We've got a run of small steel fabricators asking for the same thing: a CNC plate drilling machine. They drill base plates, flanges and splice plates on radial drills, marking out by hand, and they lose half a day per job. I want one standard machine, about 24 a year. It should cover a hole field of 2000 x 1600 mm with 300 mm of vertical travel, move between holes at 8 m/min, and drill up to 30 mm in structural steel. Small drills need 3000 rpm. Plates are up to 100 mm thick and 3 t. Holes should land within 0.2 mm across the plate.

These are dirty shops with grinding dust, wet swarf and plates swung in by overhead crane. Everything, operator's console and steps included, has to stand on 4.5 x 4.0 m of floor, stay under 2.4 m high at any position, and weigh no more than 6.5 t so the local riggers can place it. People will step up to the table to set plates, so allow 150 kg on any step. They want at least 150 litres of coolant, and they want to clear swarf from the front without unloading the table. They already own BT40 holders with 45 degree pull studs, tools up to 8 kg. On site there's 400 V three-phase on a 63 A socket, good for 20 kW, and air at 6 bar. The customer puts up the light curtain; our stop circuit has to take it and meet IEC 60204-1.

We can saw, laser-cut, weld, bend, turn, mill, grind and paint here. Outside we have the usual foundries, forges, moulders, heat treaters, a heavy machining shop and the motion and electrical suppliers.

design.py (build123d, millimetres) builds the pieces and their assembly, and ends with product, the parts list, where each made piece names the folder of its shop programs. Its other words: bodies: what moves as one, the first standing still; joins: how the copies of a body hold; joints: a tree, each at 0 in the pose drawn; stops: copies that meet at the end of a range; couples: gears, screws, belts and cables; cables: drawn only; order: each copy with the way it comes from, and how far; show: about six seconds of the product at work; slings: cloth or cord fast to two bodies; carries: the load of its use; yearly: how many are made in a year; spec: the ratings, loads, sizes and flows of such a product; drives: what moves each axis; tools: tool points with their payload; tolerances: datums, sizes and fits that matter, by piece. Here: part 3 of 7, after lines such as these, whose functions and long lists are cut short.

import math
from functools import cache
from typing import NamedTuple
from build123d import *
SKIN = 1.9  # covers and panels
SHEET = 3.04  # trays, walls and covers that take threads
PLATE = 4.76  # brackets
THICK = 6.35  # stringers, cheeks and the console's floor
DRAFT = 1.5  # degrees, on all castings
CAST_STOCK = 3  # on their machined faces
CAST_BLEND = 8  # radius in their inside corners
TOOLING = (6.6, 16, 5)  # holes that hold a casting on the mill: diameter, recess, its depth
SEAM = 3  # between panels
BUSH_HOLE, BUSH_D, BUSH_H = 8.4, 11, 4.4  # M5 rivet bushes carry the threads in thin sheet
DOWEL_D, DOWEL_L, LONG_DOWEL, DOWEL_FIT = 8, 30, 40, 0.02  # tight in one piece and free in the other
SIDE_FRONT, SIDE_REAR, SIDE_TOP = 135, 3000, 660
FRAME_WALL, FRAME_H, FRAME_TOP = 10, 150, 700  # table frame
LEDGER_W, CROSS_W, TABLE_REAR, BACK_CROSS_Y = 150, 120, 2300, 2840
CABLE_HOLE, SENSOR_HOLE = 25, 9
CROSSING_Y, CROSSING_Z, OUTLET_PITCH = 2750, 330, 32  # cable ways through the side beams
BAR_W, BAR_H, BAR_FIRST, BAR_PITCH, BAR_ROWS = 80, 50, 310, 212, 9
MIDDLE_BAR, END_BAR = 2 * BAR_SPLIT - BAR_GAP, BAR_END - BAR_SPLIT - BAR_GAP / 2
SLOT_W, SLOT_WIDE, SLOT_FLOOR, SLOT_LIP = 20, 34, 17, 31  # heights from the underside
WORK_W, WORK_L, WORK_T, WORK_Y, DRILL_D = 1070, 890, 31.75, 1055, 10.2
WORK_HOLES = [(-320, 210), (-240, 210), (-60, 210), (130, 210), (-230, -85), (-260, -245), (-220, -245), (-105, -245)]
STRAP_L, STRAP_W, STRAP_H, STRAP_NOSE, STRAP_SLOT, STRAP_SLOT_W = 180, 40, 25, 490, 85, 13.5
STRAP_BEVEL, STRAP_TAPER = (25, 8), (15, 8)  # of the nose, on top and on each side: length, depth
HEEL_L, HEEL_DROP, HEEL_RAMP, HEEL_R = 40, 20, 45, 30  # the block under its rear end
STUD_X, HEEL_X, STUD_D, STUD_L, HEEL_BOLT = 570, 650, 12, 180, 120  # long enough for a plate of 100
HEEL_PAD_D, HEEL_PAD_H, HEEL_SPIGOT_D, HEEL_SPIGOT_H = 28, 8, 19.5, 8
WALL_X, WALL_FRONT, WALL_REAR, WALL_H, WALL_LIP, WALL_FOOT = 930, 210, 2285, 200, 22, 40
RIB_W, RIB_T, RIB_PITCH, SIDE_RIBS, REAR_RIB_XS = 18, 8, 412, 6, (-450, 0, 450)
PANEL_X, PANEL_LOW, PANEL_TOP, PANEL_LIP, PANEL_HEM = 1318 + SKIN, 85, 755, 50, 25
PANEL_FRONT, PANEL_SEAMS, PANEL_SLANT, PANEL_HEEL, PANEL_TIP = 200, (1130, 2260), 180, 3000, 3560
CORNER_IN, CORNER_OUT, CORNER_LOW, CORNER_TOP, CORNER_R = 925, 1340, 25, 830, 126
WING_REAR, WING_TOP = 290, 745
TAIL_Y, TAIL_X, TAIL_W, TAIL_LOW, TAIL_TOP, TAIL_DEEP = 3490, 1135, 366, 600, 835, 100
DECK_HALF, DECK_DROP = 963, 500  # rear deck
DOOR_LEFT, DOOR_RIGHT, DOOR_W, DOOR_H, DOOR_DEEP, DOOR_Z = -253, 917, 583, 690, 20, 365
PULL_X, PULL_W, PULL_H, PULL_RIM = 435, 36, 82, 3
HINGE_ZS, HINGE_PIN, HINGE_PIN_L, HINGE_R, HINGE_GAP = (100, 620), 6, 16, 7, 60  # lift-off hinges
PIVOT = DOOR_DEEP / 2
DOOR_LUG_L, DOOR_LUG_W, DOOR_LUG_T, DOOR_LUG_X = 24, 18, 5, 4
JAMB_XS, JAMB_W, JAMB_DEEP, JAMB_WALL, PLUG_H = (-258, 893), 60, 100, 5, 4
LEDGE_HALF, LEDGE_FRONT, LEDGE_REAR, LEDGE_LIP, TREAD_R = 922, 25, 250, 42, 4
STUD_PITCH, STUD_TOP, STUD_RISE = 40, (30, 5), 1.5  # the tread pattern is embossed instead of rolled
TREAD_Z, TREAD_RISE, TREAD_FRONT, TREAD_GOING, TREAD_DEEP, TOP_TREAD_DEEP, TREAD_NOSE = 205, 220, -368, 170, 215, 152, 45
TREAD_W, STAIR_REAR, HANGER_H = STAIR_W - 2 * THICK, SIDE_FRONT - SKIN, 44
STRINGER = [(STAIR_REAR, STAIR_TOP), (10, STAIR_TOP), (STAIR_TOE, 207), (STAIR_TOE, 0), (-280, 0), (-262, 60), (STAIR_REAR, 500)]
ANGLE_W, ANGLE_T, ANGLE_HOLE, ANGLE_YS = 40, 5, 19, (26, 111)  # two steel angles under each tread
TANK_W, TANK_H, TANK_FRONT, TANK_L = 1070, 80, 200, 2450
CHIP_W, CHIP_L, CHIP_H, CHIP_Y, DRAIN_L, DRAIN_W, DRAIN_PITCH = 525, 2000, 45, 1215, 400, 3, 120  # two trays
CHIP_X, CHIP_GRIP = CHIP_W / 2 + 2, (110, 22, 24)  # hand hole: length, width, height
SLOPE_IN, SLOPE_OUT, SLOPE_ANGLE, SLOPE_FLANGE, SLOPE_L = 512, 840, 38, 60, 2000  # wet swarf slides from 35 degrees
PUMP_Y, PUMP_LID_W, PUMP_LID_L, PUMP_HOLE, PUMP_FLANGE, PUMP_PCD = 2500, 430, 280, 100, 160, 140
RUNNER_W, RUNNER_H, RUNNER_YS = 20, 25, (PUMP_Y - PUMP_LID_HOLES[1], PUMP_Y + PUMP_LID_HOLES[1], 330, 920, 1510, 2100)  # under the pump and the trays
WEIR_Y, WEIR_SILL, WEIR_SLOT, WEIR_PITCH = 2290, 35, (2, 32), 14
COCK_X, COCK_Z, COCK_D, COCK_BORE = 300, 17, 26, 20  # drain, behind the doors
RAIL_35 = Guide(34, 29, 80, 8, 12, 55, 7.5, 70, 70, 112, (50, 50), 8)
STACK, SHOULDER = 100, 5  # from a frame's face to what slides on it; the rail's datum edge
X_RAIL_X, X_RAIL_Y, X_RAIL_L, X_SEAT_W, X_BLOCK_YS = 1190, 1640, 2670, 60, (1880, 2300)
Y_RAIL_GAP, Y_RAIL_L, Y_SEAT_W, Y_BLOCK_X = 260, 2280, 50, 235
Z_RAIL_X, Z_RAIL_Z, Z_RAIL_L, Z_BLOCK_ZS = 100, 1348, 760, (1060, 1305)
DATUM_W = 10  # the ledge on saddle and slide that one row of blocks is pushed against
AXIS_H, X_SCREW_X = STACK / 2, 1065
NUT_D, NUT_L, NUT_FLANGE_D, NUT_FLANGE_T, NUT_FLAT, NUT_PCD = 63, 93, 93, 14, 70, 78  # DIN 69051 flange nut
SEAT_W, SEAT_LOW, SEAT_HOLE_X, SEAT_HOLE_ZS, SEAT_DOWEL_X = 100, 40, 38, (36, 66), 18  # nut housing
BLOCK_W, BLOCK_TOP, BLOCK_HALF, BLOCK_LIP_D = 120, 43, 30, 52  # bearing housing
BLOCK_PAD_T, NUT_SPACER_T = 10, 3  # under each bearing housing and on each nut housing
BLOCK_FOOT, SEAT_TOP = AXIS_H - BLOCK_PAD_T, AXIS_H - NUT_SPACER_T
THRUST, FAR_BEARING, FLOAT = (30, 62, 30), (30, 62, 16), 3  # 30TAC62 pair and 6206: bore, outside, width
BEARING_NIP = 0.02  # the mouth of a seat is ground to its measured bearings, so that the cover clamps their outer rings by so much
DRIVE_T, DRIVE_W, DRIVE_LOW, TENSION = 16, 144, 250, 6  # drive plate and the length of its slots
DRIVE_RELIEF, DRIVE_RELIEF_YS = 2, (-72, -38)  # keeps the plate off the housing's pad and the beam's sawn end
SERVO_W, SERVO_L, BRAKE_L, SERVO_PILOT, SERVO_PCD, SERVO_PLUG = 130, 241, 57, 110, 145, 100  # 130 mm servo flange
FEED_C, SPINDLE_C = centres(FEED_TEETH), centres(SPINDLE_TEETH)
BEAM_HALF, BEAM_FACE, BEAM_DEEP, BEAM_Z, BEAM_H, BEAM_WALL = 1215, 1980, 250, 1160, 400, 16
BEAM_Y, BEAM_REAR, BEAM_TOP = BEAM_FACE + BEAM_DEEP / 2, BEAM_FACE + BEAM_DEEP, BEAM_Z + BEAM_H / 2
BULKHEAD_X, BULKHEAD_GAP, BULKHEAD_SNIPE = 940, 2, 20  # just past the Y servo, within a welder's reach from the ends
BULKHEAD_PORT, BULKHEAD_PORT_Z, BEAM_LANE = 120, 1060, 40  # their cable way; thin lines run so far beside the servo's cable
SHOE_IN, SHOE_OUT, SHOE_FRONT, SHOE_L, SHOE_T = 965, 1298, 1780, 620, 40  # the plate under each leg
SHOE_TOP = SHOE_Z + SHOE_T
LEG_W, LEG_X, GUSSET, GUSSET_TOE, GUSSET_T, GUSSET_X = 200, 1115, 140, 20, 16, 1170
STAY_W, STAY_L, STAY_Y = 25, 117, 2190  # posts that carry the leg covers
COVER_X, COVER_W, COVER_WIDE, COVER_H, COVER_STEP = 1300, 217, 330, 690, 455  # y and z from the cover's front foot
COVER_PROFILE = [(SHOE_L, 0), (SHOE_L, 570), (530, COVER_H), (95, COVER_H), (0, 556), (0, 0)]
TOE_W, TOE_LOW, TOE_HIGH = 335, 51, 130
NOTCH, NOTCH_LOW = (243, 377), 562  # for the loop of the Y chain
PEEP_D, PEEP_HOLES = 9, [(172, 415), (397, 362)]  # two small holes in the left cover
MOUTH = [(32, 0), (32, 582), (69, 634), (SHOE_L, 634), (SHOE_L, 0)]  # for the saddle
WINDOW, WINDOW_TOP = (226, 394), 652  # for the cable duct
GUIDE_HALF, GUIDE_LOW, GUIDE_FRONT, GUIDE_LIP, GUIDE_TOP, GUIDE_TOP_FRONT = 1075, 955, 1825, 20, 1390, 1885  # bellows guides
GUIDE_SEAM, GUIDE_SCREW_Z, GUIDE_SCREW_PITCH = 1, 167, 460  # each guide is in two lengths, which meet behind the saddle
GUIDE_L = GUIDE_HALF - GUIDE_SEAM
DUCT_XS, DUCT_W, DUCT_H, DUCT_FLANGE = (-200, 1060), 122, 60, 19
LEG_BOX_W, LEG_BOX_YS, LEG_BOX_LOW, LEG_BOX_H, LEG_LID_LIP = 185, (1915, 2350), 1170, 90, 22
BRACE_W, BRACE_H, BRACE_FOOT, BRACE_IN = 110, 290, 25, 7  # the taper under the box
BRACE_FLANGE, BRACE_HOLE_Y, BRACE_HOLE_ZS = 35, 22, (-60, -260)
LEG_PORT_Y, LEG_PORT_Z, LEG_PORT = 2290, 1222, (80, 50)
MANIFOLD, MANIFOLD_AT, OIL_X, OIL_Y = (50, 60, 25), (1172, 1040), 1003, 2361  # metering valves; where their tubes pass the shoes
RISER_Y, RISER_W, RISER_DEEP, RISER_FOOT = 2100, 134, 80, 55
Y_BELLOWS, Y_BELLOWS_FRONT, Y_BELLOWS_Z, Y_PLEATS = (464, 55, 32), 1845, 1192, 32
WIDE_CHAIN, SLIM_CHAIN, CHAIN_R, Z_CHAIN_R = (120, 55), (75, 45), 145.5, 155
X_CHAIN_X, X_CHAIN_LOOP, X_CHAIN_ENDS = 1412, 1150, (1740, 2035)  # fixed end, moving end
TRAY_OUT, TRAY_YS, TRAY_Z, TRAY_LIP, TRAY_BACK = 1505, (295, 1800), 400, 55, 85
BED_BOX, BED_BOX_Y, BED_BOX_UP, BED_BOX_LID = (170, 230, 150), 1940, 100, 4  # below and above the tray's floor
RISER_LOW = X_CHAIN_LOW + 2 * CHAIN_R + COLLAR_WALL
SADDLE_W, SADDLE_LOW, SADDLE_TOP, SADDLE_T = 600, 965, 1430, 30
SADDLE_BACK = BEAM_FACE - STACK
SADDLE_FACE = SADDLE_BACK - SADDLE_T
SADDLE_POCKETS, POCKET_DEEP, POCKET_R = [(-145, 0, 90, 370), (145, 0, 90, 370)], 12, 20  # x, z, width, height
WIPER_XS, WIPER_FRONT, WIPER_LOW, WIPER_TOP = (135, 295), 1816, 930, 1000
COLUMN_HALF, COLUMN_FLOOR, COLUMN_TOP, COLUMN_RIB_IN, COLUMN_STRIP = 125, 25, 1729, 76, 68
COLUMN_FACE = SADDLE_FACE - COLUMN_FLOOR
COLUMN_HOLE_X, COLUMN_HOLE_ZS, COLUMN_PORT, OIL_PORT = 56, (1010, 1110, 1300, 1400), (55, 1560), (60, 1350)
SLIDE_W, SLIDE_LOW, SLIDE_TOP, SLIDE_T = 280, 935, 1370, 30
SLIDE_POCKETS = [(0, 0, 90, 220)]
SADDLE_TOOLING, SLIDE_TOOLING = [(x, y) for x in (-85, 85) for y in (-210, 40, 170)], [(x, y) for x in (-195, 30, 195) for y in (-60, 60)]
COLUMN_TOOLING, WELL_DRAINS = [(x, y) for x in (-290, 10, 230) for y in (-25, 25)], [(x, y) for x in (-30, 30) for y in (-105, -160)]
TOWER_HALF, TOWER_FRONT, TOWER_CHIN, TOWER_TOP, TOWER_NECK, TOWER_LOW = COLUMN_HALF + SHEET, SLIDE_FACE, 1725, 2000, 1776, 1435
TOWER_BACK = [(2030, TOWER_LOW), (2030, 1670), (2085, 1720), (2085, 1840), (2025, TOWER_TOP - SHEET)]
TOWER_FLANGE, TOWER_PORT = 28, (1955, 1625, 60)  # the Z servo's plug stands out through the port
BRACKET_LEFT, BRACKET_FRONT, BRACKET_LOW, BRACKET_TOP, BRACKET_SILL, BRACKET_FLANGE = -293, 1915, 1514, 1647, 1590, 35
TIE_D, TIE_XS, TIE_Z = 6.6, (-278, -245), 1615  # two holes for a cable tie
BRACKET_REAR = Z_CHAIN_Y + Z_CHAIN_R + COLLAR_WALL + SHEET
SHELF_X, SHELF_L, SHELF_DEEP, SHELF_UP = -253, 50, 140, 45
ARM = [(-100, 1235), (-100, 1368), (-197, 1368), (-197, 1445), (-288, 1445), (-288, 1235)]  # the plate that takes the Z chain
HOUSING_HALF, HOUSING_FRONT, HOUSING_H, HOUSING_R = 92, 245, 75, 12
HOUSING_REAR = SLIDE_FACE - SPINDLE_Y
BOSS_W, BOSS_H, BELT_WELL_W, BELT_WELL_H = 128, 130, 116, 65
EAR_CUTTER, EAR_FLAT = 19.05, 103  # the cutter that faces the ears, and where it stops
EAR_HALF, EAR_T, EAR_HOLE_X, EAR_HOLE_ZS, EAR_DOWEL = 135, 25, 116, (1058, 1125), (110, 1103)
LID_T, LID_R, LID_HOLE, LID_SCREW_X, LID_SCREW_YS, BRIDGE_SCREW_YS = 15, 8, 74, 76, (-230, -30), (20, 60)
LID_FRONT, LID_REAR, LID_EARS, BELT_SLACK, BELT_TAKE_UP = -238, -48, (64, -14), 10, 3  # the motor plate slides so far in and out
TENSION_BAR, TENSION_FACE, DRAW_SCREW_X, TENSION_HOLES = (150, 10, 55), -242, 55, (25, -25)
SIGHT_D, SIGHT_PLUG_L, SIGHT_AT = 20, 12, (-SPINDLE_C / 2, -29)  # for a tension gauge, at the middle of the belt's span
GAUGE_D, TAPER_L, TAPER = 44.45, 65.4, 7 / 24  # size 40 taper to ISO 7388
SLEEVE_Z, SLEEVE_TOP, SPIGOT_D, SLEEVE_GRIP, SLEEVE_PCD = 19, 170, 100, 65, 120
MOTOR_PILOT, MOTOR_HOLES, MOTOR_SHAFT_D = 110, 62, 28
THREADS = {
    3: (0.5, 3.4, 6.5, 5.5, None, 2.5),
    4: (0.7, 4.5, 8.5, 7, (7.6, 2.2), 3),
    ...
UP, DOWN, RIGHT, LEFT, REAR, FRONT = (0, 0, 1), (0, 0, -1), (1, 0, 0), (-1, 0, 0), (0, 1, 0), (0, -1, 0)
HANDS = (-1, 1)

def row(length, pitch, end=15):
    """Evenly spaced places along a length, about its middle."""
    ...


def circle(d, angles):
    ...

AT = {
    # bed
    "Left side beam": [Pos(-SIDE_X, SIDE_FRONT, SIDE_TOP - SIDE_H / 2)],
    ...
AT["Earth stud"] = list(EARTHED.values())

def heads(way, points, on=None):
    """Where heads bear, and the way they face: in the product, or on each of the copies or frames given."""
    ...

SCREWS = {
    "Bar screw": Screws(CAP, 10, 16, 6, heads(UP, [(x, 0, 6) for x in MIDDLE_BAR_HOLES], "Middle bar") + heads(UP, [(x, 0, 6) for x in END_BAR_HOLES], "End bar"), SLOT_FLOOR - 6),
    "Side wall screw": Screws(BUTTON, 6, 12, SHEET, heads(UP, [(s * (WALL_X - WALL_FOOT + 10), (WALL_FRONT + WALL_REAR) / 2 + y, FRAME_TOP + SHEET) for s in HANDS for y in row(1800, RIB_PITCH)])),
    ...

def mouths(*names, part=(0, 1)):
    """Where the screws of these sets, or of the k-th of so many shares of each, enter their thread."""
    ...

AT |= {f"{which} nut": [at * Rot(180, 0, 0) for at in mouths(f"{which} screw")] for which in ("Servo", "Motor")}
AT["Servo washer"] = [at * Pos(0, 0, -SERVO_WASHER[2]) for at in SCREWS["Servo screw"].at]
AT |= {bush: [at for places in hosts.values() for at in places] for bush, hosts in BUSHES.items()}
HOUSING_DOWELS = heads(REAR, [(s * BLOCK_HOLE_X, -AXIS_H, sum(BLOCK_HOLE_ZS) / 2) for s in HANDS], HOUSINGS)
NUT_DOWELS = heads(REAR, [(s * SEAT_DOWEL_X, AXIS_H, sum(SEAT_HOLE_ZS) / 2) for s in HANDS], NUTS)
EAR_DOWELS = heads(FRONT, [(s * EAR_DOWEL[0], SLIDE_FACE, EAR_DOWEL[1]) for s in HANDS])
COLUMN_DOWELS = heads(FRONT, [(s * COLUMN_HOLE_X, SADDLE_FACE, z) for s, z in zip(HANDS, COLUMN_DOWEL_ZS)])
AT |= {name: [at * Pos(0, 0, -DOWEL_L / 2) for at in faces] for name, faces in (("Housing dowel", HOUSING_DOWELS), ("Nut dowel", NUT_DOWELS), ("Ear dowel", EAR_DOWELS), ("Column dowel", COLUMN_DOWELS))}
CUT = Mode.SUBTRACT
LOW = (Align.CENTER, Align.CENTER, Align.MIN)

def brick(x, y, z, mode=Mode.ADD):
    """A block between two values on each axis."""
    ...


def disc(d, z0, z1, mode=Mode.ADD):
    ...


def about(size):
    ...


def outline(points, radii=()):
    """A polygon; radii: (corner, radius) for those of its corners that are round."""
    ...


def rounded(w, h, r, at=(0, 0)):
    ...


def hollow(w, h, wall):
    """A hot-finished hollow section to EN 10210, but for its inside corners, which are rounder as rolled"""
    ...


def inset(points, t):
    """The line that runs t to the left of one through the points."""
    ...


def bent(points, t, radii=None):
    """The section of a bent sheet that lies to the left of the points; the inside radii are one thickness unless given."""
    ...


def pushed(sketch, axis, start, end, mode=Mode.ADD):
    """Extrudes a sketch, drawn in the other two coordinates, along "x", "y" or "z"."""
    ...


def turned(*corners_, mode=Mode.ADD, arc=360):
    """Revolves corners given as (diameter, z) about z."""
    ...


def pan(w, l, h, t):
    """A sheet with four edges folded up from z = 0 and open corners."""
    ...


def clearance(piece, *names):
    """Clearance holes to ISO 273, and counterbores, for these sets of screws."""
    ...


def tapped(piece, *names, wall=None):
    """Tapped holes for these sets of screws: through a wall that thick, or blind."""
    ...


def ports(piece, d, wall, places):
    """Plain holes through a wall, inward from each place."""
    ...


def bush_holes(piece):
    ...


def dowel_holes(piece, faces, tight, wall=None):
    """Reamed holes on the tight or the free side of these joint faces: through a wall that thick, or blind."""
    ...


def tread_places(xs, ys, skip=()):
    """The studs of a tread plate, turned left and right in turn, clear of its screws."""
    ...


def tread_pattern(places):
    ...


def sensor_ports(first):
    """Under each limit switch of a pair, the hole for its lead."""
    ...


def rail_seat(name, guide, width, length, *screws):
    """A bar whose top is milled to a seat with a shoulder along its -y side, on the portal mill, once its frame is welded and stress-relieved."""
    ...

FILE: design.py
def make_chip_slope():
    toe = (SLOPE_IN - SLOPE_OUT, (SLOPE_IN - SLOPE_OUT) * math.tan(math.radians(SLOPE_ANGLE)))
    with BuildPart() as slope:
        pushed(bent([(SLOPE_FLANGE, 0), (0, 0), toe], PLATE), "y", *about(SLOPE_L))
    return slope.part


def make_coolant_tank():
    """Holds 170 litres, and stays in the bed: it is emptied by its cock, and raked out through the doors with the trays away."""
    half = TANK_W / 2
    with BuildPart() as tank:
        pushed(bent([(-half, TANK_H), (-half, 0), (half, 0), (half, TANK_H)], SHEET), "y", 0, TANK_L)
    return tank.part


def make_tank_end():
    with BuildPart() as end:
        brick(about(TANK_W), (0, SHEET), (0, TANK_H))
    return end.part


def make_tank_front():
    with BuildPart() as front:
        add(make_tank_end())
        pushed(rounded(*[COCK_BORE + 0.5] * 3, (COCK_X, COCK_Z)), "y", 0, SHEET, CUT)
    return front.part


def make_tank_weir():
    """The fines settle before its sill, and its slots strain what flows over to the pump."""
    half, high = TANK_W / 2 - SHEET, TANK_H - SHEET
    foot = [(s * half, 0) for s in HANDS]
    with BuildPart() as weir:
        pushed(outline([*foot, (half, high), (-half, high)], [(corner, SHEET) for corner in foot]), "y", 0, SKIN)
        with BuildSketch(Plane.XZ):
            with Locations(*[(x, WEIR_SILL + WEIR_SLOT[1] / 2) for x in row(TANK_W, WEIR_PITCH, 150)]):
                SlotOverall(WEIR_SLOT[1], WEIR_SLOT[0], rotation=90)
        extrude(amount=-SKIN, mode=CUT)
    return weir.part


def make_tray_runner():
    with BuildPart() as runner:
        Box(TANK_W - 2 * SHEET, RUNNER_W, RUNNER_H, align=LOW)
        tapped("Tray runner", "Pump lid screw")
    return runner.part


def make_chip_tray():
    """The right tray is drawn out through the doors; the left one slides across the runners and follows it."""
    with BuildPart() as tray:
        pan(CHIP_W, CHIP_L, CHIP_H, SKIN)
        with BuildSketch():
            with Locations(*[(0, y) for y in row(CHIP_L, DRAIN_PITCH, 60)]):
                SlotOverall(DRAIN_L, DRAIN_W)
        extrude(amount=SKIN, mode=CUT)
        pushed(rounded(*CHIP_GRIP[:2], CHIP_GRIP[1], (0, CHIP_GRIP[2])), "y", -CHIP_L / 2, SKIN - CHIP_L / 2, CUT)
    return tray.part


def make_pump_lid():
    with BuildPart() as lid:
        pushed(rounded(PUMP_LID_W, PUMP_LID_L, 8), "z", 0, PLATE)
        disc(PUMP_HOLE, 0, PLATE, CUT)
        clearance("Pump lid", "Pump lid screw")
        tapped("Pump lid", "Pump screw", wall=PLATE)
    return lid.part


# ================================================================ table
def t_slot_bar(name, length):
    with BuildPart() as bar:
        Box(length, BAR_W, BAR_H, align=LOW)
        brick(about(length), about(SLOT_W), (SLOT_FLOOR, BAR_H), CUT)
        brick(about(length), about(SLOT_WIDE), (SLOT_FLOOR, SLOT_LIP), CUT)
        clearance(name, "Bar screw")
    return bar.part


def make_middle_bar():
    return t_slot_bar("Middle bar", MIDDLE_BAR)


def make_end_bar():
    return t_slot_bar("End bar", END_BAR)


def wall_section():
    return bent([(-WALL_FOOT, 0), (0, 0), (0, WALL_H), (-WALL_LIP, WALL_H)], SHEET)


def make_side_wall():
    length = WALL_REAR - WALL_FRONT
    with BuildPart() as wall:
        pushed(wall_section(), "y", *about(length))
        for s in HANDS:  # the foot stops short of the ledge
            brick((-WALL_FOOT, 0), (s * length / 2, s * (length / 2 - LEDGE_REAR + WALL_FRONT - 2)), (0, 2 * SHEET + 1), CUT)
        clearance("Side wall", "Side wall screw")
    return wall.part


def make_rear_wall():
    with BuildPart() as wall:
        pushed(wall_section(), "y", *about(2 * (WALL_X - WALL_LIP - 1)))
        clearance("Rear wall", "Rear wall screw")
    return wall.part


def make_wall_rib():
    with BuildPart() as rib:
        Box(RIB_W, RIB_T, WALL_H - 4 * SHEET, align=LOW)
    return rib.part


def make_work_plate():
    with BuildPart() as plate:
        Box(WORK_W, WORK_L, WORK_T, align=LOW)
        with Locations(*WORK_HOLES):
            disc(DRILL_D + 0.1, 0, WORK_T, CUT)
    return plate.part


STRAP_THROAT = (STRAP_L - HEEL_L - HEEL_RAMP, 0)
STRAP_SIDE = [(0, 0), STRAP_THROAT, (STRAP_L - HEEL_L, -HEEL_DROP), (STRAP_L, -HEEL_DROP), (STRAP_L, STRAP_H), (STRAP_BEVEL[0], STRAP_H), (0, STRAP_H - STRAP_BEVEL[1])]


def strap_side():
    return outline(STRAP_SIDE, [(STRAP_THROAT, HEEL_R)])


def make_clamp_strap():
    """Its nose lies on the work, and the bolt in its deep heel sets it level."""
    with BuildPart() as strap:
        pushed(strap_side(), "y", *about(STRAP_W))
        for s in HANDS:
            pushed(outline([(0, s * STRAP_W / 2), (STRAP_TAPER[0], s * STRAP_W / 2), (0, s * (STRAP_W / 2 - STRAP_TAPER[1]))]), "z", 0, STRAP_H, CUT)
        pushed(rounded(STRAP_SLOT, STRAP_SLOT_W, STRAP_SLOT_W / 2, (STUD_X - STRAP_NOSE, 0)), "z", -HEEL_DROP, STRAP_H, CUT)
        with Locations((HEEL_X - STRAP_NOSE, 0)):
            disc(STUD_D, -HEEL_DROP, STRAP_H, CUT)
    return strap.part


def make_heel_pad():
    with BuildPart() as pad:
        turned((0, -HEEL_SPIGOT_H), (HEEL_SPIGOT_D - 2, -HEEL_SPIGOT_H), (HEEL_SPIGOT_D, 1 - HEEL_SPIGOT_H), (HEEL_SPIGOT_D, 0), (HEEL_PAD_D, 0), (HEEL_PAD_D, HEEL_PAD_H - 1), (HEEL_PAD_D - 2, HEEL_PAD_H), (0, HEEL_PAD_H))
    return pad.part


# ================================================================ skin of the bed
def side_panel(side, which):
    """One of the three panels of a bed side; the seams lean to the rear and run square through the folds."""
    name, height, fold = f"{side} {which} panel", PANEL_TOP - PANEL_LOW, 3 * SKIN
    start = AT[name][0].position.Y
    lean = 0 if which == "front" else PANEL_SLANT
    if which == "rear":
        heel, cap = PANEL_HEEL - start, TAIL_Y - SEAM - start
        rear = [(heel, 0), (heel, fold), (PANEL_TIP - start, TAIL_LOW - SEAM - PANEL_LOW), (cap, TAIL_LOW - SEAM - PANEL_LOW), (cap, height)]
    else:
        heel = PANEL_SEAMS[which == "middle"] - SEAM - start
        rear = [(heel, 0), (heel, fold), (heel + PANEL_SLANT, height - fold), (heel + PANEL_SLANT, height)]
    with BuildPart() as panel:
        pushed(bent([(-PANEL_HEM, 0), (0, 0), (0, height), (-PANEL_LIP, height)], SKIN), "y", 0, PANEL_TIP)
        pushed(outline([(0, 0), *rear, (lean, height), (lean, height - fold), (0, fold)]), "x", -PANEL_LIP, 0, Mode.INTERSECT)
        if side == "Left":
            mirror(about=Plane.YZ, mode=Mode.REPLACE)
        clearance(name, "Panel screw")
        if side == "Right" and which != "rear":
            clearance(name, "Chain tray screw")
        if name == "Right middle panel":
            clearance(name, "Junction box screw")
            pushed(rounded(190, 50, 25, (BED_BOX_Y - start, CROSSING_Z - PANEL_LOW)), "x", -SKIN, 0, CUT)  # cable way
    return panel.part


def make_left_front_panel():
    return side_panel("Left", "front")


def make_left_middle_panel():
    return side_panel("Left", "middle")


def make_left_rear_panel():
    return side_panel("Left", "rear")


def make_right_front_panel():
    return side_panel("Right", "front")


def make_right_middle_panel():
    return side_panel("Right", "middle")


def make_right_rear_panel():
    return side_panel("Right", "rear")


def corner_cover(side):
    width, height = CORNER_OUT - CORNER_IN, CORNER_TOP - CORNER_LOW
    with BuildPart() as cover:
        pushed(bent([(0, SIDE_FRONT), (0, 0), (width, 0), (width, WING_REAR)], SKIN, (SKIN, CORNER_R)), "z", 0, height)
        brick((0, width), (SIDE_FRONT, WING_REAR), (WING_TOP - CORNER_LOW, height), CUT)
        if side == "Left":
            mirror(about=Plane.YZ, mode=Mode.REPLACE)
        clearance(f"{side} corner cover", "Corner screw")
    return cover.part


def make_left_corner_cover():
    return corner_cover("Left")


def make_right_corner_cover():
    return corner_cover("Right")


def make_corner_lid():
    inner, outer = (SKIN, SKIN), (CORNER_OUT - CORNER_IN - SKIN, SKIN)
    with BuildPart() as lid:
        pushed(outline([(SKIN, SIDE_FRONT), inner, outer, (outer[0], SIDE_FRONT)], [(inner, SKIN), (outer, CORNER_R)]), "z", *about(SKIN))
    return lid.part


def make_tail_cap():
    with BuildPart() as cap:
        pan(TAIL_W + 2 * SKIN, TAIL_TOP - TAIL_LOW, TAIL_DEEP, SKIN)
        clearance("Tail cap", "Tail cap screw")
    return cap.part


def make_rear_deck():
    with BuildPart() as deck:
        pushed(bent([(SKIN, -DECK_DROP), (SKIN, SKIN), (WALL_REAR + SEAM - BACK_CROSS_Y - CROSS_W / 2, SKIN)], SKIN), "x", -DECK_HALF, DECK_HALF)
        clearance("Rear deck", "Deck screw")
    return deck.part


def make_front_panel():
    with BuildPart() as panel:
        pushed(bent([(-SKIN, FRAME_TOP - CORNER_LOW), (-SKIN, 0), (PANEL_HEM - SKIN, 0)], SKIN), "x", 0, LEDGE_HALF + JAMB_XS[0] - JAMB_W / 2 - 1)
        clearance("Front panel", "Stair screw")
    return panel.part


def ledge_studs(name, width, ys):
    screws = [(at.position.X, at.position.Y) for at in (AT[name][0].inverse() * head for head in SCREWS["Ledge screw"].at)]
    return tread_places([width / 2 + x for x in row(width, STUD_PITCH, 22)], ys, screws)


DOOR_LEDGE_W, STAIR_LEDGE_W = LEDGE_HALF - DOOR_LEFT, LEDGE_HALF + DOOR_LEFT - 2
DOOR_LEDGE_STUDS = ledge_studs("Door ledge", DOOR_LEDGE_W, [LEDGE_REAR - LEDGE_FRONT - 25 - k * STUD_PITCH for k in range(5)])
STAIR_LEDGE_STUDS = ledge_studs("Stair ledge", STAIR_LEDGE_W, [LEDGE_REAR - SIDE_FRONT - 25 - k * STUD_PITCH for k in range(2)])
TREAD_STUDS, TOP_TREAD_STUDS = [tread_places(row(TREAD_W, STUD_PITCH, 45), range(35, deep - 19, STUD_PITCH)) for deep in (TREAD_DEEP, TOP_TREAD_DEEP)]


def nosed_plate(xs, deep, nose):
    pushed(bent([(deep, SHEET), (0, SHEET), (0, SHEET - nose)], SHEET, [TREAD_R]), "x", *xs)


def make_door_ledge():
    with BuildPart() as ledge:
        nosed_plate((0, DOOR_LEDGE_W), LEDGE_REAR - LEDGE_FRONT, LEDGE_LIP)
        clearance("Door ledge", "Ledge screw")
        bush_holes("Door ledge")
        tread_pattern(DOOR_LEDGE_STUDS)
    return ledge.part


def make_stair_ledge():
    with BuildPart() as ledge:
        brick((0, STAIR_LEDGE_W), (0, LEDGE_REAR - SIDE_FRONT), (0, SHEET))
        clearance("Stair ledge", "Ledge screw")
        tread_pattern(STAIR_LEDGE_STUDS)
    return ledge.part


def tread(name, deep, studs):
    with BuildPart() as step:
        nosed_plate(about(TREAD_W - 1), deep, TREAD_NOSE)
        clearance(name, "Tread screw")
        tread_pattern(studs)
    return step.part


def make_tread():
    return tread("Tread", TREAD_DEEP, TREAD_STUDS)


def make_top_tread():
    return tread("Top tread", TOP_TREAD_DEEP, TOP_TREAD_STUDS)


def make_stringer():
    with BuildPart() as stringer:
        pushed(outline(STRINGER, [(STRINGER[1], 40), (STRINGER[2], 20)]), "x", *about(THICK))
    return stringer.part


def make_stair_hanger():
    with BuildPart() as hanger:
        brick(about(TREAD_W), (-THICK, 0), about(HANGER_H))
        clearance("Stair hanger", "Stair screw")
    return hanger.part


def make_tread_bearer():
    with BuildPart() as bearer:
        pushed(outline([(0, 0), (ANGLE_W, 0), (ANGLE_W, ANGLE_T), (ANGLE_T, ANGLE_T), (ANGLE_T, ANGLE_W), (0, ANGLE_W)]), "y", *about(TREAD_W))
        tapped("Tread bearer", "Tread screw", wall=ANGLE_T)
    return bearer.part


def make_door():
    relief = 4 * SKIN + 1
    with BuildPart() as door:
        pushed(bent([(0, DOOR_DEEP), (0, 0), (DOOR_W, 0), (DOOR_W, DOOR_DEEP)], SKIN), "z", *about(DOOR_H - relief))
        pushed(bent([(DOOR_DEEP, DOOR_H / 2), (0, DOOR_H / 2), (0, -DOOR_H / 2), (DOOR_DEEP, -DOOR_H / 2)], SKIN), "x", relief / 2, DOOR_W - relief / 2)
        with Locations(*[(0, 0, s * (HINGE_ZS[1] - HINGE_ZS[0]) / 2) for s in HANDS]):  # room for the hinge lugs
            brick((0, relief / 2), (0, DOOR_DEEP), about(HINGE_GAP), CUT)
        pushed(rounded(PULL_W, PULL_H, 2, (PULL_X, 0)), "y", 0, SKIN, CUT)
    return door.part


def make_door_lug():
    with BuildPart() as lug:
        brick((DOOR_LUG_X - PIVOT, DOOR_LUG_X - PIVOT + DOOR_LUG_L), (SKIN - PIVOT, SKIN - PIVOT + DOOR_LUG_W), about(DOOR_LUG_T))
        disc(HINGE_PIN + 0.3, *about(DOOR_LUG_T), CUT)
    return lug.part


# ================================================================ feed drive
def bore_mouth(d, z, way):
    """The lead-in of a bore that opens at z; way: 1 if the metal lies above."""
    turned((0, z), (d + 1, z), (d, z + way * 0.5), (0, z + way * 0.5), mode=CUT)


def make_bearing_housing():
    with BuildPart() as housing:
        brick(about(BLOCK_W), (-BLOCK_FOOT, BLOCK_TOP), (-BLOCK_HALF, BLOCK_HALF))
        disc(THRUST[1], -BLOCK_HALF, -BEARING_NIP, CUT)
        disc(BLOCK_LIP_D, -BEARING_NIP, BLOCK_HALF, CUT)
        bore_mouth(THRUST[1], -BLOCK_HALF, 1)
        clearance("Bearing housing", "Housing screw")
        tapped("Bearing housing", "Drive plate screw")
        dowel_holes("Bearing housing", HOUSING_DOWELS, tight=False, wall=AXIS_H + BLOCK_TOP)  # right through, for the reamer
    return housing.part


def housing_seat(name):
    with BuildPart() as seat:
        Box(BLOCK_W, 2 * BLOCK_HALF, BLOCK_PAD_T, align=LOW)
        clearance(name, "Housing screw")
        dowel_holes(name, HOUSING_DOWELS, tight=False, wall=BLOCK_PAD_T)
    return seat.part


def make_housing_pad():
    """Welded on, and milled in one set-up with the rail seats of its frame."""
    return housing_seat("Housing pad")


def make_housing_spacer():
    """Lies on the milled floor of the Z column."""
    return housing_seat("Housing spacer")


def make_nut_housing():
    with BuildPart() as housing:
        brick(about(SEAT_W), (-SEAT_LOW, SEAT_TOP), (0, NUT_L - NUT_FLANGE_T))
        disc(NUT_D, 0, NUT_L - NUT_FLANGE_T, CUT)
        bore_mouth(NUT_D, 0, 1)
        tapped("Nut housing", "Ball nut screw", "X nut housing screw")
        dowel_holes("Nut housing", NUT_DOWELS, tight=True)
    return housing.part


def make_nut_spacer():
    """Ground to the gap that is measured at assembly, so that the nut runs within 0.02 of the screw's axis."""
    with BuildPart() as spacer:
        Box(SEAT_W, NUT_L - NUT_FLANGE_T, NUT_SPACER_T, align=LOW)
        ports("Nut spacer", THREADS[10][1], NUT_SPACER_T, mouths("X nut housing screw"))
        ports("Nut spacer", DOWEL_D + 1, NUT_SPACER_T, NUT_DOWELS)
    return spacer.part


def make_drive_plate():
    with BuildPart() as plate:
        brick(about(DRIVE_W), (-DRIVE_LOW, BLOCK_TOP), (0, DRIVE_T))
        disc(BLOCK_LIP_D, 0, DRIVE_T, CUT)
        brick(about(DRIVE_W), DRIVE_RELIEF_YS, (DRIVE_T - DRIVE_RELIEF, DRIVE_T), CUT)
        with BuildSketch():  # the servo slides in these to tension the belt
            with Locations((0, -FEED_C)):
                SlotCenterToCenter(TENSION, SERVO_PILOT + 0.5, rotation=90)
            with Locations(*[(x, y - FEED_C) for x, y in circle(SERVO_PCD, range(45, 360, 90))]):
                SlotCenterToCenter(TENSION, THREADS[8][1], rotation=90)
        extrude(amount=DRIVE_T, mode=CUT)
        clearance("Drive plate", "Drive plate screw")
    return plate.part


# ================================================================ gantry
def make_gantry_beam():
    with BuildPart() as beam:
        pushed(hollow(BEAM_DEEP, BEAM_H, BEAM_WALL), "x", -BEAM_HALF, BEAM_HALF)
        tapped("Gantry beam", "Housing screw", "Switch screw", "Guide screw", "Duct screw", "Wide chain screw", "Manifold screw", wall=BEAM_WALL)
        dowel_holes("Gantry beam", HOUSING_DOWELS[8:12], tight=True, wall=BEAM_WALL)
        ports("Gantry beam", SENSOR_HOLE, BEAM_WALL, sensor_ports(2))
        ports("Gantry beam", CABLE_HOLE, BEAM_WALL, heads(REAR, [(s * (BEAM_HALF - SERVO_PLUG), BEAM_REAR, BEAM_Z - 110) for s in HANDS]))
    return beam.part


def make_beam_bulkhead():
    """Keeps the beam's section square under the drill's thrust. It stands on the floor, against the face, and is welded to all four walls."""
    front, low = BEAM_WALL - BEAM_DEEP / 2, BEAM_WALL - BEAM_H / 2
    with BuildPart() as bulkhead:
        brick(about(THICK), (front, -front - BULKHEAD_GAP), (low, -low - BULKHEAD_GAP))
        chamfer(bulkhead.edges().filter_by(Axis.X), BULKHEAD_SNIPE)
        pushed(rounded(*[BULKHEAD_PORT] * 3, (0, BULKHEAD_PORT_Z - BEAM_Z)), "x", *about(THICK), CUT)
    return bulkhead.part


def make_y_rail_seat():
    return rail_seat("Y rail seat", RAIL_35, Y_SEAT_W, 2 * BEAM_HALF, "Y rail screw", "Bellows plate screw")


def make_gantry_leg():
    with BuildPart() as leg:
        pushed(hollow(LEG_W, LEG_W, BEAM_WALL), "z", 0, BEAM_Z - BEAM_H / 2 - SHOE_TOP)
        with Locations(Location((0, LEG_W / 2, 80), (-90, 0, 0))):
            disc(SENSOR_HOLE, -BEAM_WALL, 0, CUT)  # vent for welding
    return leg.part

def shoe(name, hand):
    with BuildPart() as plate:
        brick((hand * (SHOE_IN - X_RAIL_X), hand * (SHOE_OUT - X_RAIL_X)), (0, SHOE_L), (0, SHOE_T))
        clearance(name, "X block screw", "X nut housing screw")
        tapped(name, "X frame screw")
        dowel_holes(name, NUT_DOWELS, tight=False, wall=SHOE_T)
        ports(name, SENSOR_HOLE, SHOE_T, heads(UP, [(hand * OIL_X, OIL_Y, SHOE_TOP)]))
    return plate.part


def make_left_shoe():
    return shoe("Left shoe", -1)


def make_right_shoe():
    return shoe("Right shoe", 1)


def make_gusset():
    with BuildPart() as gusset:
        pushed(outline([(0, 0), (GUSSET, 0), (GUSSET, GUSSET_TOE), (0, GUSSET)]), "x", *about(GUSSET_T))
    return gusset.part


def make_cover_stay():
    with BuildPart() as stay:
        brick((-STAY_L, 0), about(STAY_W), about(STAY_W))
        tapped("Cover stay", "Cover screw")
    return stay.part


def make_bellows_plate():
    """The outer end frame of a Y bellows. At the buffer it leaves 121 for 99 of shut pleats; drawn out, they are 0.89 flat."""
    low, deep = Y_BELLOWS_Z - Y_BELLOWS[0] / 2 - BEAM_Z, BEAM_FACE - Y_BELLOWS_FRONT - 5
    with BuildPart() as plate:
        brick(about(SHEET), (0, deep), (low, low + Y_BELLOWS[0]))
        brick(about(SHEET), (SADDLE_BACK - Y_BELLOWS_FRONT, deep), about(DRIVE_W + 10), CUT)  # round the drive plate
        clearance("Bellows plate", "Bellows plate screw")
    return plate.part


def make_lower_bellows_guide():
    reach = GUIDE_FRONT - BEAM_FACE
    with BuildPart() as guide:
        pushed(bent([(-SKIN, BEAM_Z - GUIDE_SCREW_Z + 9 - GUIDE_LOW), (-SKIN, 0), (reach, 0), (reach, -GUIDE_LIP)], SKIN), "x", *about(GUIDE_L))
        clearance("Lower bellows guide", "Guide screw")
    return guide.part


def make_upper_bellows_guide():
    with BuildPart() as guide:
        pushed(bent([(0, BEAM_Z + GUIDE_SCREW_Z - 9 - GUIDE_TOP), (0, 0), (GUIDE_TOP_FRONT - BEAM_FACE, 0)], SKIN), "x", *about(GUIDE_L))
        clearance("Upper bellows guide", "Guide screw")
    return guide.part


def make_cable_duct():
    half, rim = DUCT_W / 2, DUCT_W / 2 + DUCT_FLANGE
    with BuildPart() as duct:
        pushed(bent([(rim, SKIN), (half, SKIN), (half, DUCT_H), (-half, DUCT_H), (-half, SKIN), (-rim, SKIN)], SKIN), "x", 0, DUCT_XS[1] - DUCT_XS[0])
        clearance("Cable duct", "Duct screw")
    return duct.part


# The leg covers are drawn for the right leg, x = 0 at the outside, and mirrored for the left.
def leg_wrap(profile, left):
    """The strip that runs over the leg from its rear foot to its front foot: wider behind the beam, with a toe in front."""
    with BuildPart() as wrap:
        pushed(bent(profile, SKIN), "x", -TOE_W, 0)
        brick((-TOE_W, -COVER_WIDE), (SHOE_L / 2, SHOE_L), (0, COVER_H), CUT)
        brick((-TOE_W, -COVER_W), (0, COVER_STEP), (TOE_HIGH, COVER_H), CUT)
        pushed(outline([(-TOE_W, TOE_LOW), (-COVER_W, TOE_HIGH), (-TOE_W, TOE_HIGH)]), "y", 0, SKIN, CUT)
        if left:
            mirror(about=Plane.YZ, mode=Mode.REPLACE)
    return wrap.part


def make_right_wrap():
    return leg_wrap(COVER_PROFILE, False)


def make_left_front_wrap():
    return leg_wrap([(NOTCH[0], NOTCH_LOW), (NOTCH[0], COVER_H), *COVER_PROFILE[3:]], True)


def make_left_rear_wrap():
    """Its last flange floors the notch as far as the end of the beam, and keeps hands from the Y belt below."""
    with BuildPart() as wrap:
        add(leg_wrap([*COVER_PROFILE[:3], (NOTCH[1], COVER_H), (NOTCH[1], NOTCH_LOW), (NOTCH[0] - SKIN, NOTCH_LOW)], True))
        brick((COVER_X - BEAM_HALF - SEAM, COVER_W), (NOTCH[0] - SKIN, NOTCH[1] + SKIN), (NOTCH_LOW - SKIN, NOTCH_LOW + 2 * SKIN), CUT)
    return wrap.part


def within_wrap(left):
    """The outline that the wraps leave for the plates between them."""
    profile = [*COVER_PROFILE[:3], *[(NOTCH[1], COVER_H), (NOTCH[1], NOTCH_LOW), (NOTCH[0], NOTCH_LOW), (NOTCH[0], COVER_H)] * left, *COVER_PROFILE[3:]]
    inside = inset(profile, SKIN)
    return outline(inside, [(corner, SKIN) for corner, at in zip(inside[1:-1], profile[1:-1]) if at[1] != NOTCH_LOW])


def make_right_cover_side():
    with BuildPart() as side:
        pushed(within_wrap(False), "x", -SHEET, 0)
        pushed(rounded(*LEG_PORT, 15, (LEG_PORT_Y - SHOE_FRONT, LEG_PORT_Z - SHOE_TOP)), "x", -SHEET, 0, CUT)
        clearance("Right cover side", "Cover screw")
        bush_holes("Right cover side")
    return side.part


def make_left_cover_side():
    with BuildPart() as side:
        pushed(within_wrap(True), "x", 0, SHEET)
        clearance("Left cover side", "Cover screw")
        for at in PEEP_HOLES:
            pushed(rounded(*[PEEP_D] * 3, at), "x", 0, SHEET, CUT)
    return side.part


def cover_inside(left):
    across = (-COVER_W, SKIN - COVER_W)
    with BuildPart() as inside:
        pushed(within_wrap(left), "x", *across)
        brick(across, (NOTCH[0] if left else COVER_STEP, SHOE_L), (0, COVER_H), CUT)
        pushed(outline(MOUTH), "x", *across, CUT)
        brick(across, (0, SHOE_L), (0, TOE_HIGH), CUT)
        if left:
            mirror(about=Plane.YZ, mode=Mode.REPLACE)
        else:
            brick(across, WINDOW, (0, WINDOW_TOP), CUT)
    return inside.part


def make_left_cover_inside():
    return cover_inside(True)


def make_right_cover_inside():
    return cover_inside(False)


def cover_return(left):
    """Closes the wide part of the cover, behind the beam."""
    with BuildPart() as angle:
        pushed(bent([(-COVER_WIDE, SHOE_L), (-COVER_WIDE, COVER_STEP), (-COVER_W, COVER_STEP)], SKIN), "z", 0, COVER_H)
        pushed(within_wrap(False), "x", -COVER_WIDE, 0, Mode.INTERSECT)
        if left:
            mirror(about=Plane.YZ, mode=Mode.REPLACE)
    return angle.part


def make_left_cover_return():
    return cover_return(True)


def make_right_cover_return():
    return cover_return(False)


def make_leg_box():
    middle = sum(LEG_BOX_YS) / 2
    with BuildPart() as box:
        pan(LEG_BOX_W, LEG_BOX_YS[1] - LEG_BOX_YS[0], LEG_BOX_H, SHEET)
        pushed(rounded(*LEG_PORT, 15, (LEG_PORT_Y - middle, LEG_PORT_Z - LEG_BOX_LOW)), "x", -LEG_BOX_W / 2, SHEET - LEG_BOX_W / 2, CUT)
        pushed(rounded(RISER_W - 14, RISER_DEEP - 10, 10, (X_CHAIN_X - COVER_X - LEG_BOX_W / 2, RISER_Y + RISER_DEEP / 2 + 3 - middle)), "z", 0, SHEET, CUT)
        clearance("Leg box", "Leg box screw")
        bush_holes("Leg box")
    return box.part


def make_leg_box_brace():
    """Props the box, on which the riser and the X chain pull, against the leg's cover."""
    with BuildPart() as brace:
        pushed(bent([(0, BRACE_FLANGE), (0, 0), (BRACE_W, 0)], SHEET), "z", -BRACE_H, 0)
        pushed(outline([(BRACE_FOOT, -BRACE_H), (BRACE_W, -BRACE_H), (BRACE_W, 0)]), "y", 0, SHEET, CUT)
        clearance("Leg box brace", "Brace screw")
    return brace.part


def make_leg_box_lid():
    half = (LEG_BOX_YS[1] - LEG_BOX_YS[0]) / 2 + SKIN
    with BuildPart() as lid:
        pushed(bent([(half, SKIN - LEG_LID_LIP), (half, SKIN), (-half, SKIN), (-half, SKIN - LEG_LID_LIP)], SKIN), "x", 0, LEG_BOX_W)
        clearance("Leg box lid", "Leg lid screw")
    return lid.part


def make_cable_riser():
    half, height = RISER_W / 2, LEG_BOX_LOW - RISER_LOW
    with BuildPart() as riser:
        pushed(bent([(-half, RISER_DEEP), (-half, 0), (half, 0), (half, RISER_DEEP)], SHEET), "z", 4 * SHEET, height)
        pushed(bent([(-RISER_FOOT, 0), (SHEET, 0), (SHEET, height)], SHEET), "x", *about(RISER_W - 4 * SHEET - 1))
        bush_holes("Cable riser")
    return riser.part


def make_chain_tray():
    """Open at both ends, so that it drains clear of the junction box."""
    width = TRAY_OUT - PANEL_X
    with BuildPart() as tray:
        pushed(bent([(0, TRAY_BACK), (0, 0), (width, 0), (width, TRAY_LIP)], SHEET), "y", 0, TRAY_YS[1] - TRAY_YS[0])
        clearance("Chain tray", "Chain tray screw")
        bush_holes("Chain tray")
    return tray.part


# ================================================================ saddle and tower
def cast_plate(w, h, t, pockets, edges):
    """A plate as it leaves the sand: stock on both faces and on the edges given, cored pockets in its back."""
    with BuildPart() as casting:
        with BuildSketch(Plane.XY.offset(-CAST_STOCK)):
            RectangleRounded(w + 2 * edges[0], h + 2 * edges[1], CAST_STOCK)
        extrude(amount=t + 2 * CAST_STOCK, taper=DRAFT)
        with BuildSketch(Plane.XY.offset(t + CAST_STOCK)):
            for x, y, across, high in pockets:
                with Locations((x, y)):
                    RectangleRounded(across, high, POCKET_R)
        extrude(amount=-POCKET_DEEP - CAST_STOCK, taper=2 * DRAFT, mode=CUT)
        fillet(casting.edges().filter_by_position(Axis.Z, t - POCKET_DEEP - 0.1, t - POCKET_DEEP + 0.1), 5)
    return casting.part


def tooling_holes(points, t):
    """Each has a drilled recess at both ends, where a screw's head lies below the cutter."""
    d, recess, deep = TOOLING
    seat = deep + 0.3 * (recess - d)
    with BuildPart(mode=Mode.PRIVATE) as hole:
        turned((0, 0), (recess, 0), (recess, deep), (d, seat), (d, t - seat), (recess, t - deep), (recess, t + CAST_STOCK), (0, t + CAST_STOCK))
    with Locations(*points):
        add(hole.part, mode=CUT)


SADDLE_DATUM, SLIDE_DATUM = BEAM_Z + (Y_RAIL_GAP + RAIL_35.block_w - SADDLE_LOW - SADDLE_TOP) / 2, Z_RAIL_X - RAIL_35.block_w / 2
SADDLE_LEDGE, SLIDE_LEDGE = (SADDLE_DATUM, SADDLE_DATUM + DATUM_W), (SLIDE_DATUM - DATUM_W, SLIDE_DATUM)


def faced(length, t, ledge):
    """Mills the ends and both faces of a cast plate, and leaves a ledge standing along its back."""
    brick(about(length), about(2 * length), (0, t + CAST_STOCK), Mode.INTERSECT)
    for ys in ((-length, ledge[0]), (ledge[1], length)):
        brick(about(length), ys, (t, t + CAST_STOCK), CUT)


def saddle_casting():
    return cast_plate(SADDLE_W, SADDLE_TOP - SADDLE_LOW, SADDLE_T, SADDLE_POCKETS, (CAST_STOCK + 1, 0))


def make_saddle():
    """It is lifted by eye bolts in the upper holes of the column, and hangs by its ledge on the upper blocks while its screws go in."""
    with BuildPart() as saddle:
        add(saddle_casting())
        faced(SADDLE_W, SADDLE_T, SADDLE_LEDGE)
        clearance("Saddle", "Y block screw", "Nut housing screw")
        tapped("Saddle", "Column screw", wall=SADDLE_T)
        tapped("Saddle", "Wiper screw", "Y frame screw")
        dowel_holes("Saddle", COLUMN_DOWELS, tight=True, wall=SADDLE_T)
        dowel_holes("Saddle", NUT_DOWELS[4:6], tight=False, wall=SADDLE_T)
        ports("Saddle", SENSOR_HOLE, SADDLE_T, heads(FRONT, [(OIL_PORT[0], SADDLE_FACE, OIL_PORT[1])]))
        tooling_holes(SADDLE_TOOLING, SADDLE_T)
    return saddle.part


def make_saddle_wiper():
    step, reach = SADDLE_LOW - WIPER_TOP - SKIN, WIPER_FRONT - SADDLE_FACE
    with BuildPart() as wiper:
        pushed(bent([(-SKIN, 0), (-SKIN, step), (reach, step), (reach, WIPER_LOW - WIPER_TOP)], SKIN), "x", *about(WIPER_XS[1] - WIPER_XS[0]))
        clearance("Saddle wiper", "Wiper screw")
    return wiper.part


COLUMN_L, COLUMN_SEAT = COLUMN_TOP - SADDLE_LOW, COLUMN_FLOOR + STACK - RAIL_35.stack


def z_column_casting():
    """A channel, open to the front; x runs up the column."""
    top = COLUMN_SEAT + SHOULDER
    with BuildPart() as casting:
        with BuildSketch(Plane.XY.offset(-CAST_STOCK)):
            RectangleRounded(COLUMN_L, 2 * (COLUMN_HALF + CAST_STOCK + 1), 2 * CAST_STOCK)
        extrude(amount=top + CAST_STOCK, taper=DRAFT)
        floor, lean = COLUMN_FLOOR + CAST_STOCK, (top - COLUMN_FLOOR) * math.tan(math.radians(DRAFT))
        foot = [(s * COLUMN_RIB_IN, floor) for s in HANDS]
        pushed(outline([*foot, (COLUMN_RIB_IN + lean, top), (-COLUMN_RIB_IN - lean, top)], [(corner, 6) for corner in foot]), "x", *about(COLUMN_L), CUT)
    return casting.part


def make_z_column():
    """It is lifted by a shackle in its cable hole, set square to the table, and dowelled."""
    with BuildPart() as column:
        add(z_column_casting())
        brick(about(COLUMN_L), (-COLUMN_HALF, COLUMN_HALF), (0, COLUMN_L), Mode.INTERSECT)
        brick(about(COLUMN_L), (-COLUMN_STRIP, COLUMN_STRIP), (COLUMN_FLOOR, COLUMN_SEAT), CUT)
        brick(about(COLUMN_L), about(2 * Z_RAIL_X + RAIL_35.width), (COLUMN_SEAT, COLUMN_SEAT + SHOULDER), CUT)
        clearance("Z column", "Column screw")
        tapped("Z column", "Housing screw", wall=COLUMN_FLOOR)
        tapped("Z column", "Z rail screw", "Switch screw", "Tower screw")
        ports("Z column", 2 * SENSOR_HOLE, COLUMN_FLOOR, heads(FRONT, [(COLUMN_PORT[0], COLUMN_FACE, COLUMN_PORT[1])]))
        ports("Z column", SENSOR_HOLE, COLUMN_FLOOR, heads(FRONT, [(OIL_PORT[0], COLUMN_FACE, OIL_PORT[1])]))
        dowel_holes("Z column", HOUSING_DOWELS[12:], tight=True, wall=COLUMN_FLOOR)
        dowel_holes("Z column", COLUMN_DOWELS, tight=False, wall=COLUMN_FLOOR)
        tooling_holes(COLUMN_TOOLING, COLUMN_FLOOR)
    return column.part


def tower_side():
    side = [(TOWER_FRONT, TOWER_CHIN), (TOWER_NECK, TOWER_CHIN), (TOWER_NECK, TOWER_LOW), *TOWER_BACK, (TOWER_FRONT, TOWER_TOP - SHEET)]
    return [(y - TOWER_FRONT, z - TOWER_CHIN) for y, z in side]


def make_tower_cover():
    deep, low = TOWER_BACK[2][0] - TOWER_FRONT, TOWER_LOW - TOWER_CHIN
    with BuildPart() as cover:
        pushed(bent([(-TOWER_HALF, deep), (-TOWER_HALF, 0), (COLUMN_HALF, 0)], SHEET), "z", low, TOWER_TOP - TOWER_CHIN)
        pushed(outline(tower_side()), "x", -TOWER_HALF, TOWER_HALF, Mode.INTERSECT)
        pushed(rounded(TOWER_PORT[2], TOWER_PORT[2], TOWER_PORT[2], (TOWER_PORT[0] - TOWER_FRONT, TOWER_PORT[1] - TOWER_CHIN)), "x", -TOWER_HALF, -COLUMN_HALF, CUT)
        clearance("Tower cover", "Tower screw", "Tower cap screw")
        bush_holes("Tower cover")
    return cover.part


def make_tower_cheek():
    with BuildPart() as cheek:
        pushed(outline(tower_side()), "x", COLUMN_HALF, TOWER_HALF)
        clearance("Tower cheek", "Tower screw", "Tower cap screw")
    return cheek.part


def make_tower_back():
    profile = [(y - TOWER_BACK[0][0], z - TOWER_BACK[0][1]) for y, z in TOWER_BACK]
    with BuildPart() as back:
        pushed(bent(profile, SKIN), "x", -COLUMN_HALF, COLUMN_HALF)
    return back.part


def make_tower_cap():
    deep = TOWER_BACK[-1][0] - TOWER_FRONT
    with BuildPart() as cap:
        pushed(bent([(COLUMN_HALF, -TOWER_FLANGE - SHEET), (COLUMN_HALF, 0), (-COLUMN_HALF, 0), (-COLUMN_HALF, -TOWER_FLANGE - SHEET)], SHEET), "y", 3 * SHEET, deep - 3 * SHEET)
        brick(about(2 * COLUMN_HALF - 4 * SHEET - 1), (0, deep), (-SHEET, 0))
        bush_holes("Tower cap")
    return cap.part


def make_chain_bracket():
    reach, deep, height = -TOWER_HALF - BRACKET_LEFT, BRACKET_REAR - BRACKET_FRONT, BRACKET_TOP - BRACKET_LOW
    with BuildPart() as bracket:
        pushed(bent([(SLIM_CHAIN[0] + 22, deep), (0, deep), (0, 0), (reach - SHEET, 0), (reach - SHEET, -BRACKET_FLANGE)], SHEET), "z", 0, height)
        brick((0, reach), (deep - 2 * SHEET - 1, deep), (0, BRACKET_SILL - BRACKET_LOW), CUT)  # the cables pass under its back
        clearance("Chain bracket", "Chain bracket screw")
        ports("Chain bracket", TIE_D, SHEET, heads(FRONT, [(x, BRACKET_FRONT, TIE_Z) for x in TIE_XS]))
        bush_holes("Chain bracket")
    return bracket.part


def make_chain_shelf():
    with BuildPart() as shelf:
        pushed(bent([(0, SHELF_UP), (0, -PLATE), (SHELF_DEEP, -PLATE)], PLATE), "x", 0, SHELF_L)
        tapped("Chain shelf", "Wide chain screw", wall=PLATE)
        ports("Chain shelf", BUSH_D + 2, SHEET + PLATE, mouths("Slim chain screw", part=(0, 2)))  # room for a bush
    return shelf.part


# ================================================================ head
def z_slide_casting():
    return cast_plate(SLIDE_TOP - SLIDE_LOW, SLIDE_W, SLIDE_T, [(y, x, high, across) for x, y, across, high in SLIDE_POCKETS], (CAST_STOCK + 1, 0))


def make_z_slide():
    with BuildPart() as slide:
        add(z_slide_casting())
        faced(SLIDE_TOP - SLIDE_LOW, SLIDE_T, SLIDE_LEDGE)
        clearance("Z slide", "Z block screw", "Nut housing screw")
        tapped("Z slide", "Spindle housing screw", "Chain arm screw", "Valve plate screw", wall=SLIDE_T)
        tapped("Z slide", "Nozzle screw", "Z frame screw")
        dowel_holes("Z slide", NUT_DOWELS[6:], tight=False, wall=SLIDE_T)
        dowel_holes("Z slide", EAR_DOWELS, tight=True, wall=SLIDE_T)
        tooling_holes(SLIDE_TOOLING, SLIDE_T)
    return slide.part


def make_chain_arm():
    with BuildPart() as arm:
        pushed(outline([(x - ARM[0][0], z - ARM[0][1]) for x, z in ARM]), "y", -PLATE, 0)
        clearance("Chain arm", "Chain arm screw")
        tapped("Chain arm", "Slim chain screw", wall=PLATE)
    return arm.part


def spindle_housing_body():
    """The belt case, the square boss under it and the ears behind, drawn downward from the top face."""
    rear, ear = HOUSING_REAR + 2 * CAST_STOCK, HOUSING_REAR - EAR_T - 2 * CAST_STOCK
    nose = [(s * HOUSING_HALF, -HOUSING_FRONT) for s in HANDS]
    case = outline([*nose, (HOUSING_HALF, rear), (-HOUSING_HALF, rear)], [(corner, HOUSING_R) for corner in nose])
    front, neck = [[(s * BOSS_W / 2, y) for s in HANDS] for y in (-BOSS_W / 2, ear)]
    boss = outline([*front, neck[1], (EAR_HALF, ear), (EAR_HALF, rear), (-EAR_HALF, rear), (-EAR_HALF, ear), neck[0]], [*[(corner, HOUSING_R) for corner in front], *[(corner, CAST_BLEND) for corner in neck]])
    with BuildPart() as body:
        top = Plane.XY.offset(CAST_STOCK)
        extrude(top * case, amount=-HOUSING_H - CAST_STOCK, taper=DRAFT)
        extrude(top * boss, amount=-BOSS_H - 2 * CAST_STOCK, taper=DRAFT)
        fillet(body.edges().filter_by(lambda edge: edge.is_interior), CAST_BLEND / 2)
    return body.part


WELL = (BELT_WELL_W, BELT_WELL_W + SPINDLE_C, BELT_WELL_W, (0, -SPINDLE_C / 2))
TENSION_FOOT = LID_T - TENSION_BAR[2] - 2
LID_SLOTS = [(s * LID_SCREW_X, y - BELT_SLACK, y + BELT_TAKE_UP) for s in HANDS for y in LID_SCREW_YS]


def spindle_housing_core():
    """The well for the belt, and the bore with its stock."""
    with BuildPart() as core:
        extrude(Plane.XY.offset(CAST_STOCK) * rounded(*WELL), amount=-BELT_WELL_H - CAST_STOCK, taper=DRAFT)
        fillet(core.edges().group_by(Axis.Z)[0], 3)
        disc(SPIGOT_D - 2 * CAST_STOCK, -BOSS_H - CAST_STOCK, 0)
    return core.part


def make_spindle_housing():
    with BuildPart() as housing:
        add(spindle_housing_body())
        add(spindle_housing_core(), mode=CUT)
        brick(about(2 * EAR_HALF), (-HOUSING_FRONT, HOUSING_REAR), (-BOSS_H, 0), Mode.INTERSECT)
        disc(SPIGOT_D, -BOSS_H, 0, CUT)
        bore_mouth(SPIGOT_D, -BOSS_H, 1)
        for s in HANDS:
            pushed(rounded(2 * (EAR_HALF - EAR_FLAT) + EAR_CUTTER, EAR_CUTTER, EAR_CUTTER, (s * EAR_HALF, HOUSING_REAR - EAR_T - EAR_CUTTER / 2)), "z", -BOSS_H, 0, CUT)
        with Locations(*WELL_DRAINS):
            disc(TOOLING[0], -HOUSING_H, 0, CUT)
        brick(about(2 * HOUSING_HALF), (-HOUSING_FRONT, TENSION_FACE), (TENSION_FOOT, 0), CUT)
        pushed(rounded(*[SIGHT_D] * 3, SIGHT_AT), "x", -HOUSING_HALF, 0, CUT)
        clearance("Spindle housing", "Spindle housing screw")
        tapped("Spindle housing", "Sleeve screw", "Motor plate screw", "Cylinder plate screw", "Tension bar screw")
        dowel_holes("Spindle housing", EAR_DOWELS, tight=False, wall=EAR_T)
    return housing.part


def make_motor_plate():
    """Slid in, it lets the motor's pulley drop into the slack belt; two screws in its front edge draw it tight."""
    with BuildPart() as plate:
        brick((-HOUSING_HALF, HOUSING_HALF), (LID_FRONT, LID_EARS[1]), (0, LID_T))
        corner = [(s * LID_EARS[0], LID_REAR) for s in HANDS]
        pushed(outline([*corner, (LID_EARS[0], 0), (-LID_EARS[0], 0)], [(at, LID_R) for at in corner]), "z", 0, LID_T, CUT)
        with Locations((0, -SPINDLE_C)):
            disc(MOTOR_PILOT + 0.2, 0, LID_T, CUT)
        with BuildSketch():
            with Locations(*[(x, (front + rear) / 2) for x, front, rear in LID_SLOTS]):
                SlotCenterToCenter(BELT_SLACK + BELT_TAKE_UP, THREADS[8][1], rotation=90)
        extrude(amount=LID_T, mode=CUT)
        clearance("Motor plate", "Motor screw")
        tapped("Motor plate", "Draw screw")
    return plate.part


BRIDGE_TONGUE, BRIDGE_NECK_Y = (LID_EARS[0] - 2, LID_REAR + 2), LID_EARS[1] + BELT_SLACK + 2


def make_cylinder_plate():
    """Keeps the release cylinder over the drawbar, wherever the motor stands."""
    half = [BRIDGE_TONGUE, (BRIDGE_TONGUE[0], BRIDGE_NECK_Y), (HOUSING_HALF, BRIDGE_NECK_Y), (HOUSING_HALF, HOUSING_REAR - 2)]
    corners_ = [*half, *[(-x, y) for x, y in half[::-1]]]
    with BuildPart() as plate:
        pushed(outline(corners_, [(corners_[k], LID_R) for k in (0, 1, 6, 7)]), "z", 0, LID_T)
        disc(LID_HOLE, 0, LID_T, CUT)
        clearance("Cylinder plate", "Cylinder plate screw")
        tapped("Cylinder plate", "Release screw", wall=LID_T)
    return plate.part


def make_tension_bar():
    with BuildPart() as bar:
        Box(TENSION_BAR[0], TENSION_BAR[2], TENSION_BAR[1], align=LOW)
        clearance("Tension bar", "Tension bar screw", "Draw screw")
    return bar.part


TAPER_END_D = GAUGE_D - TAPER * TAPER_L
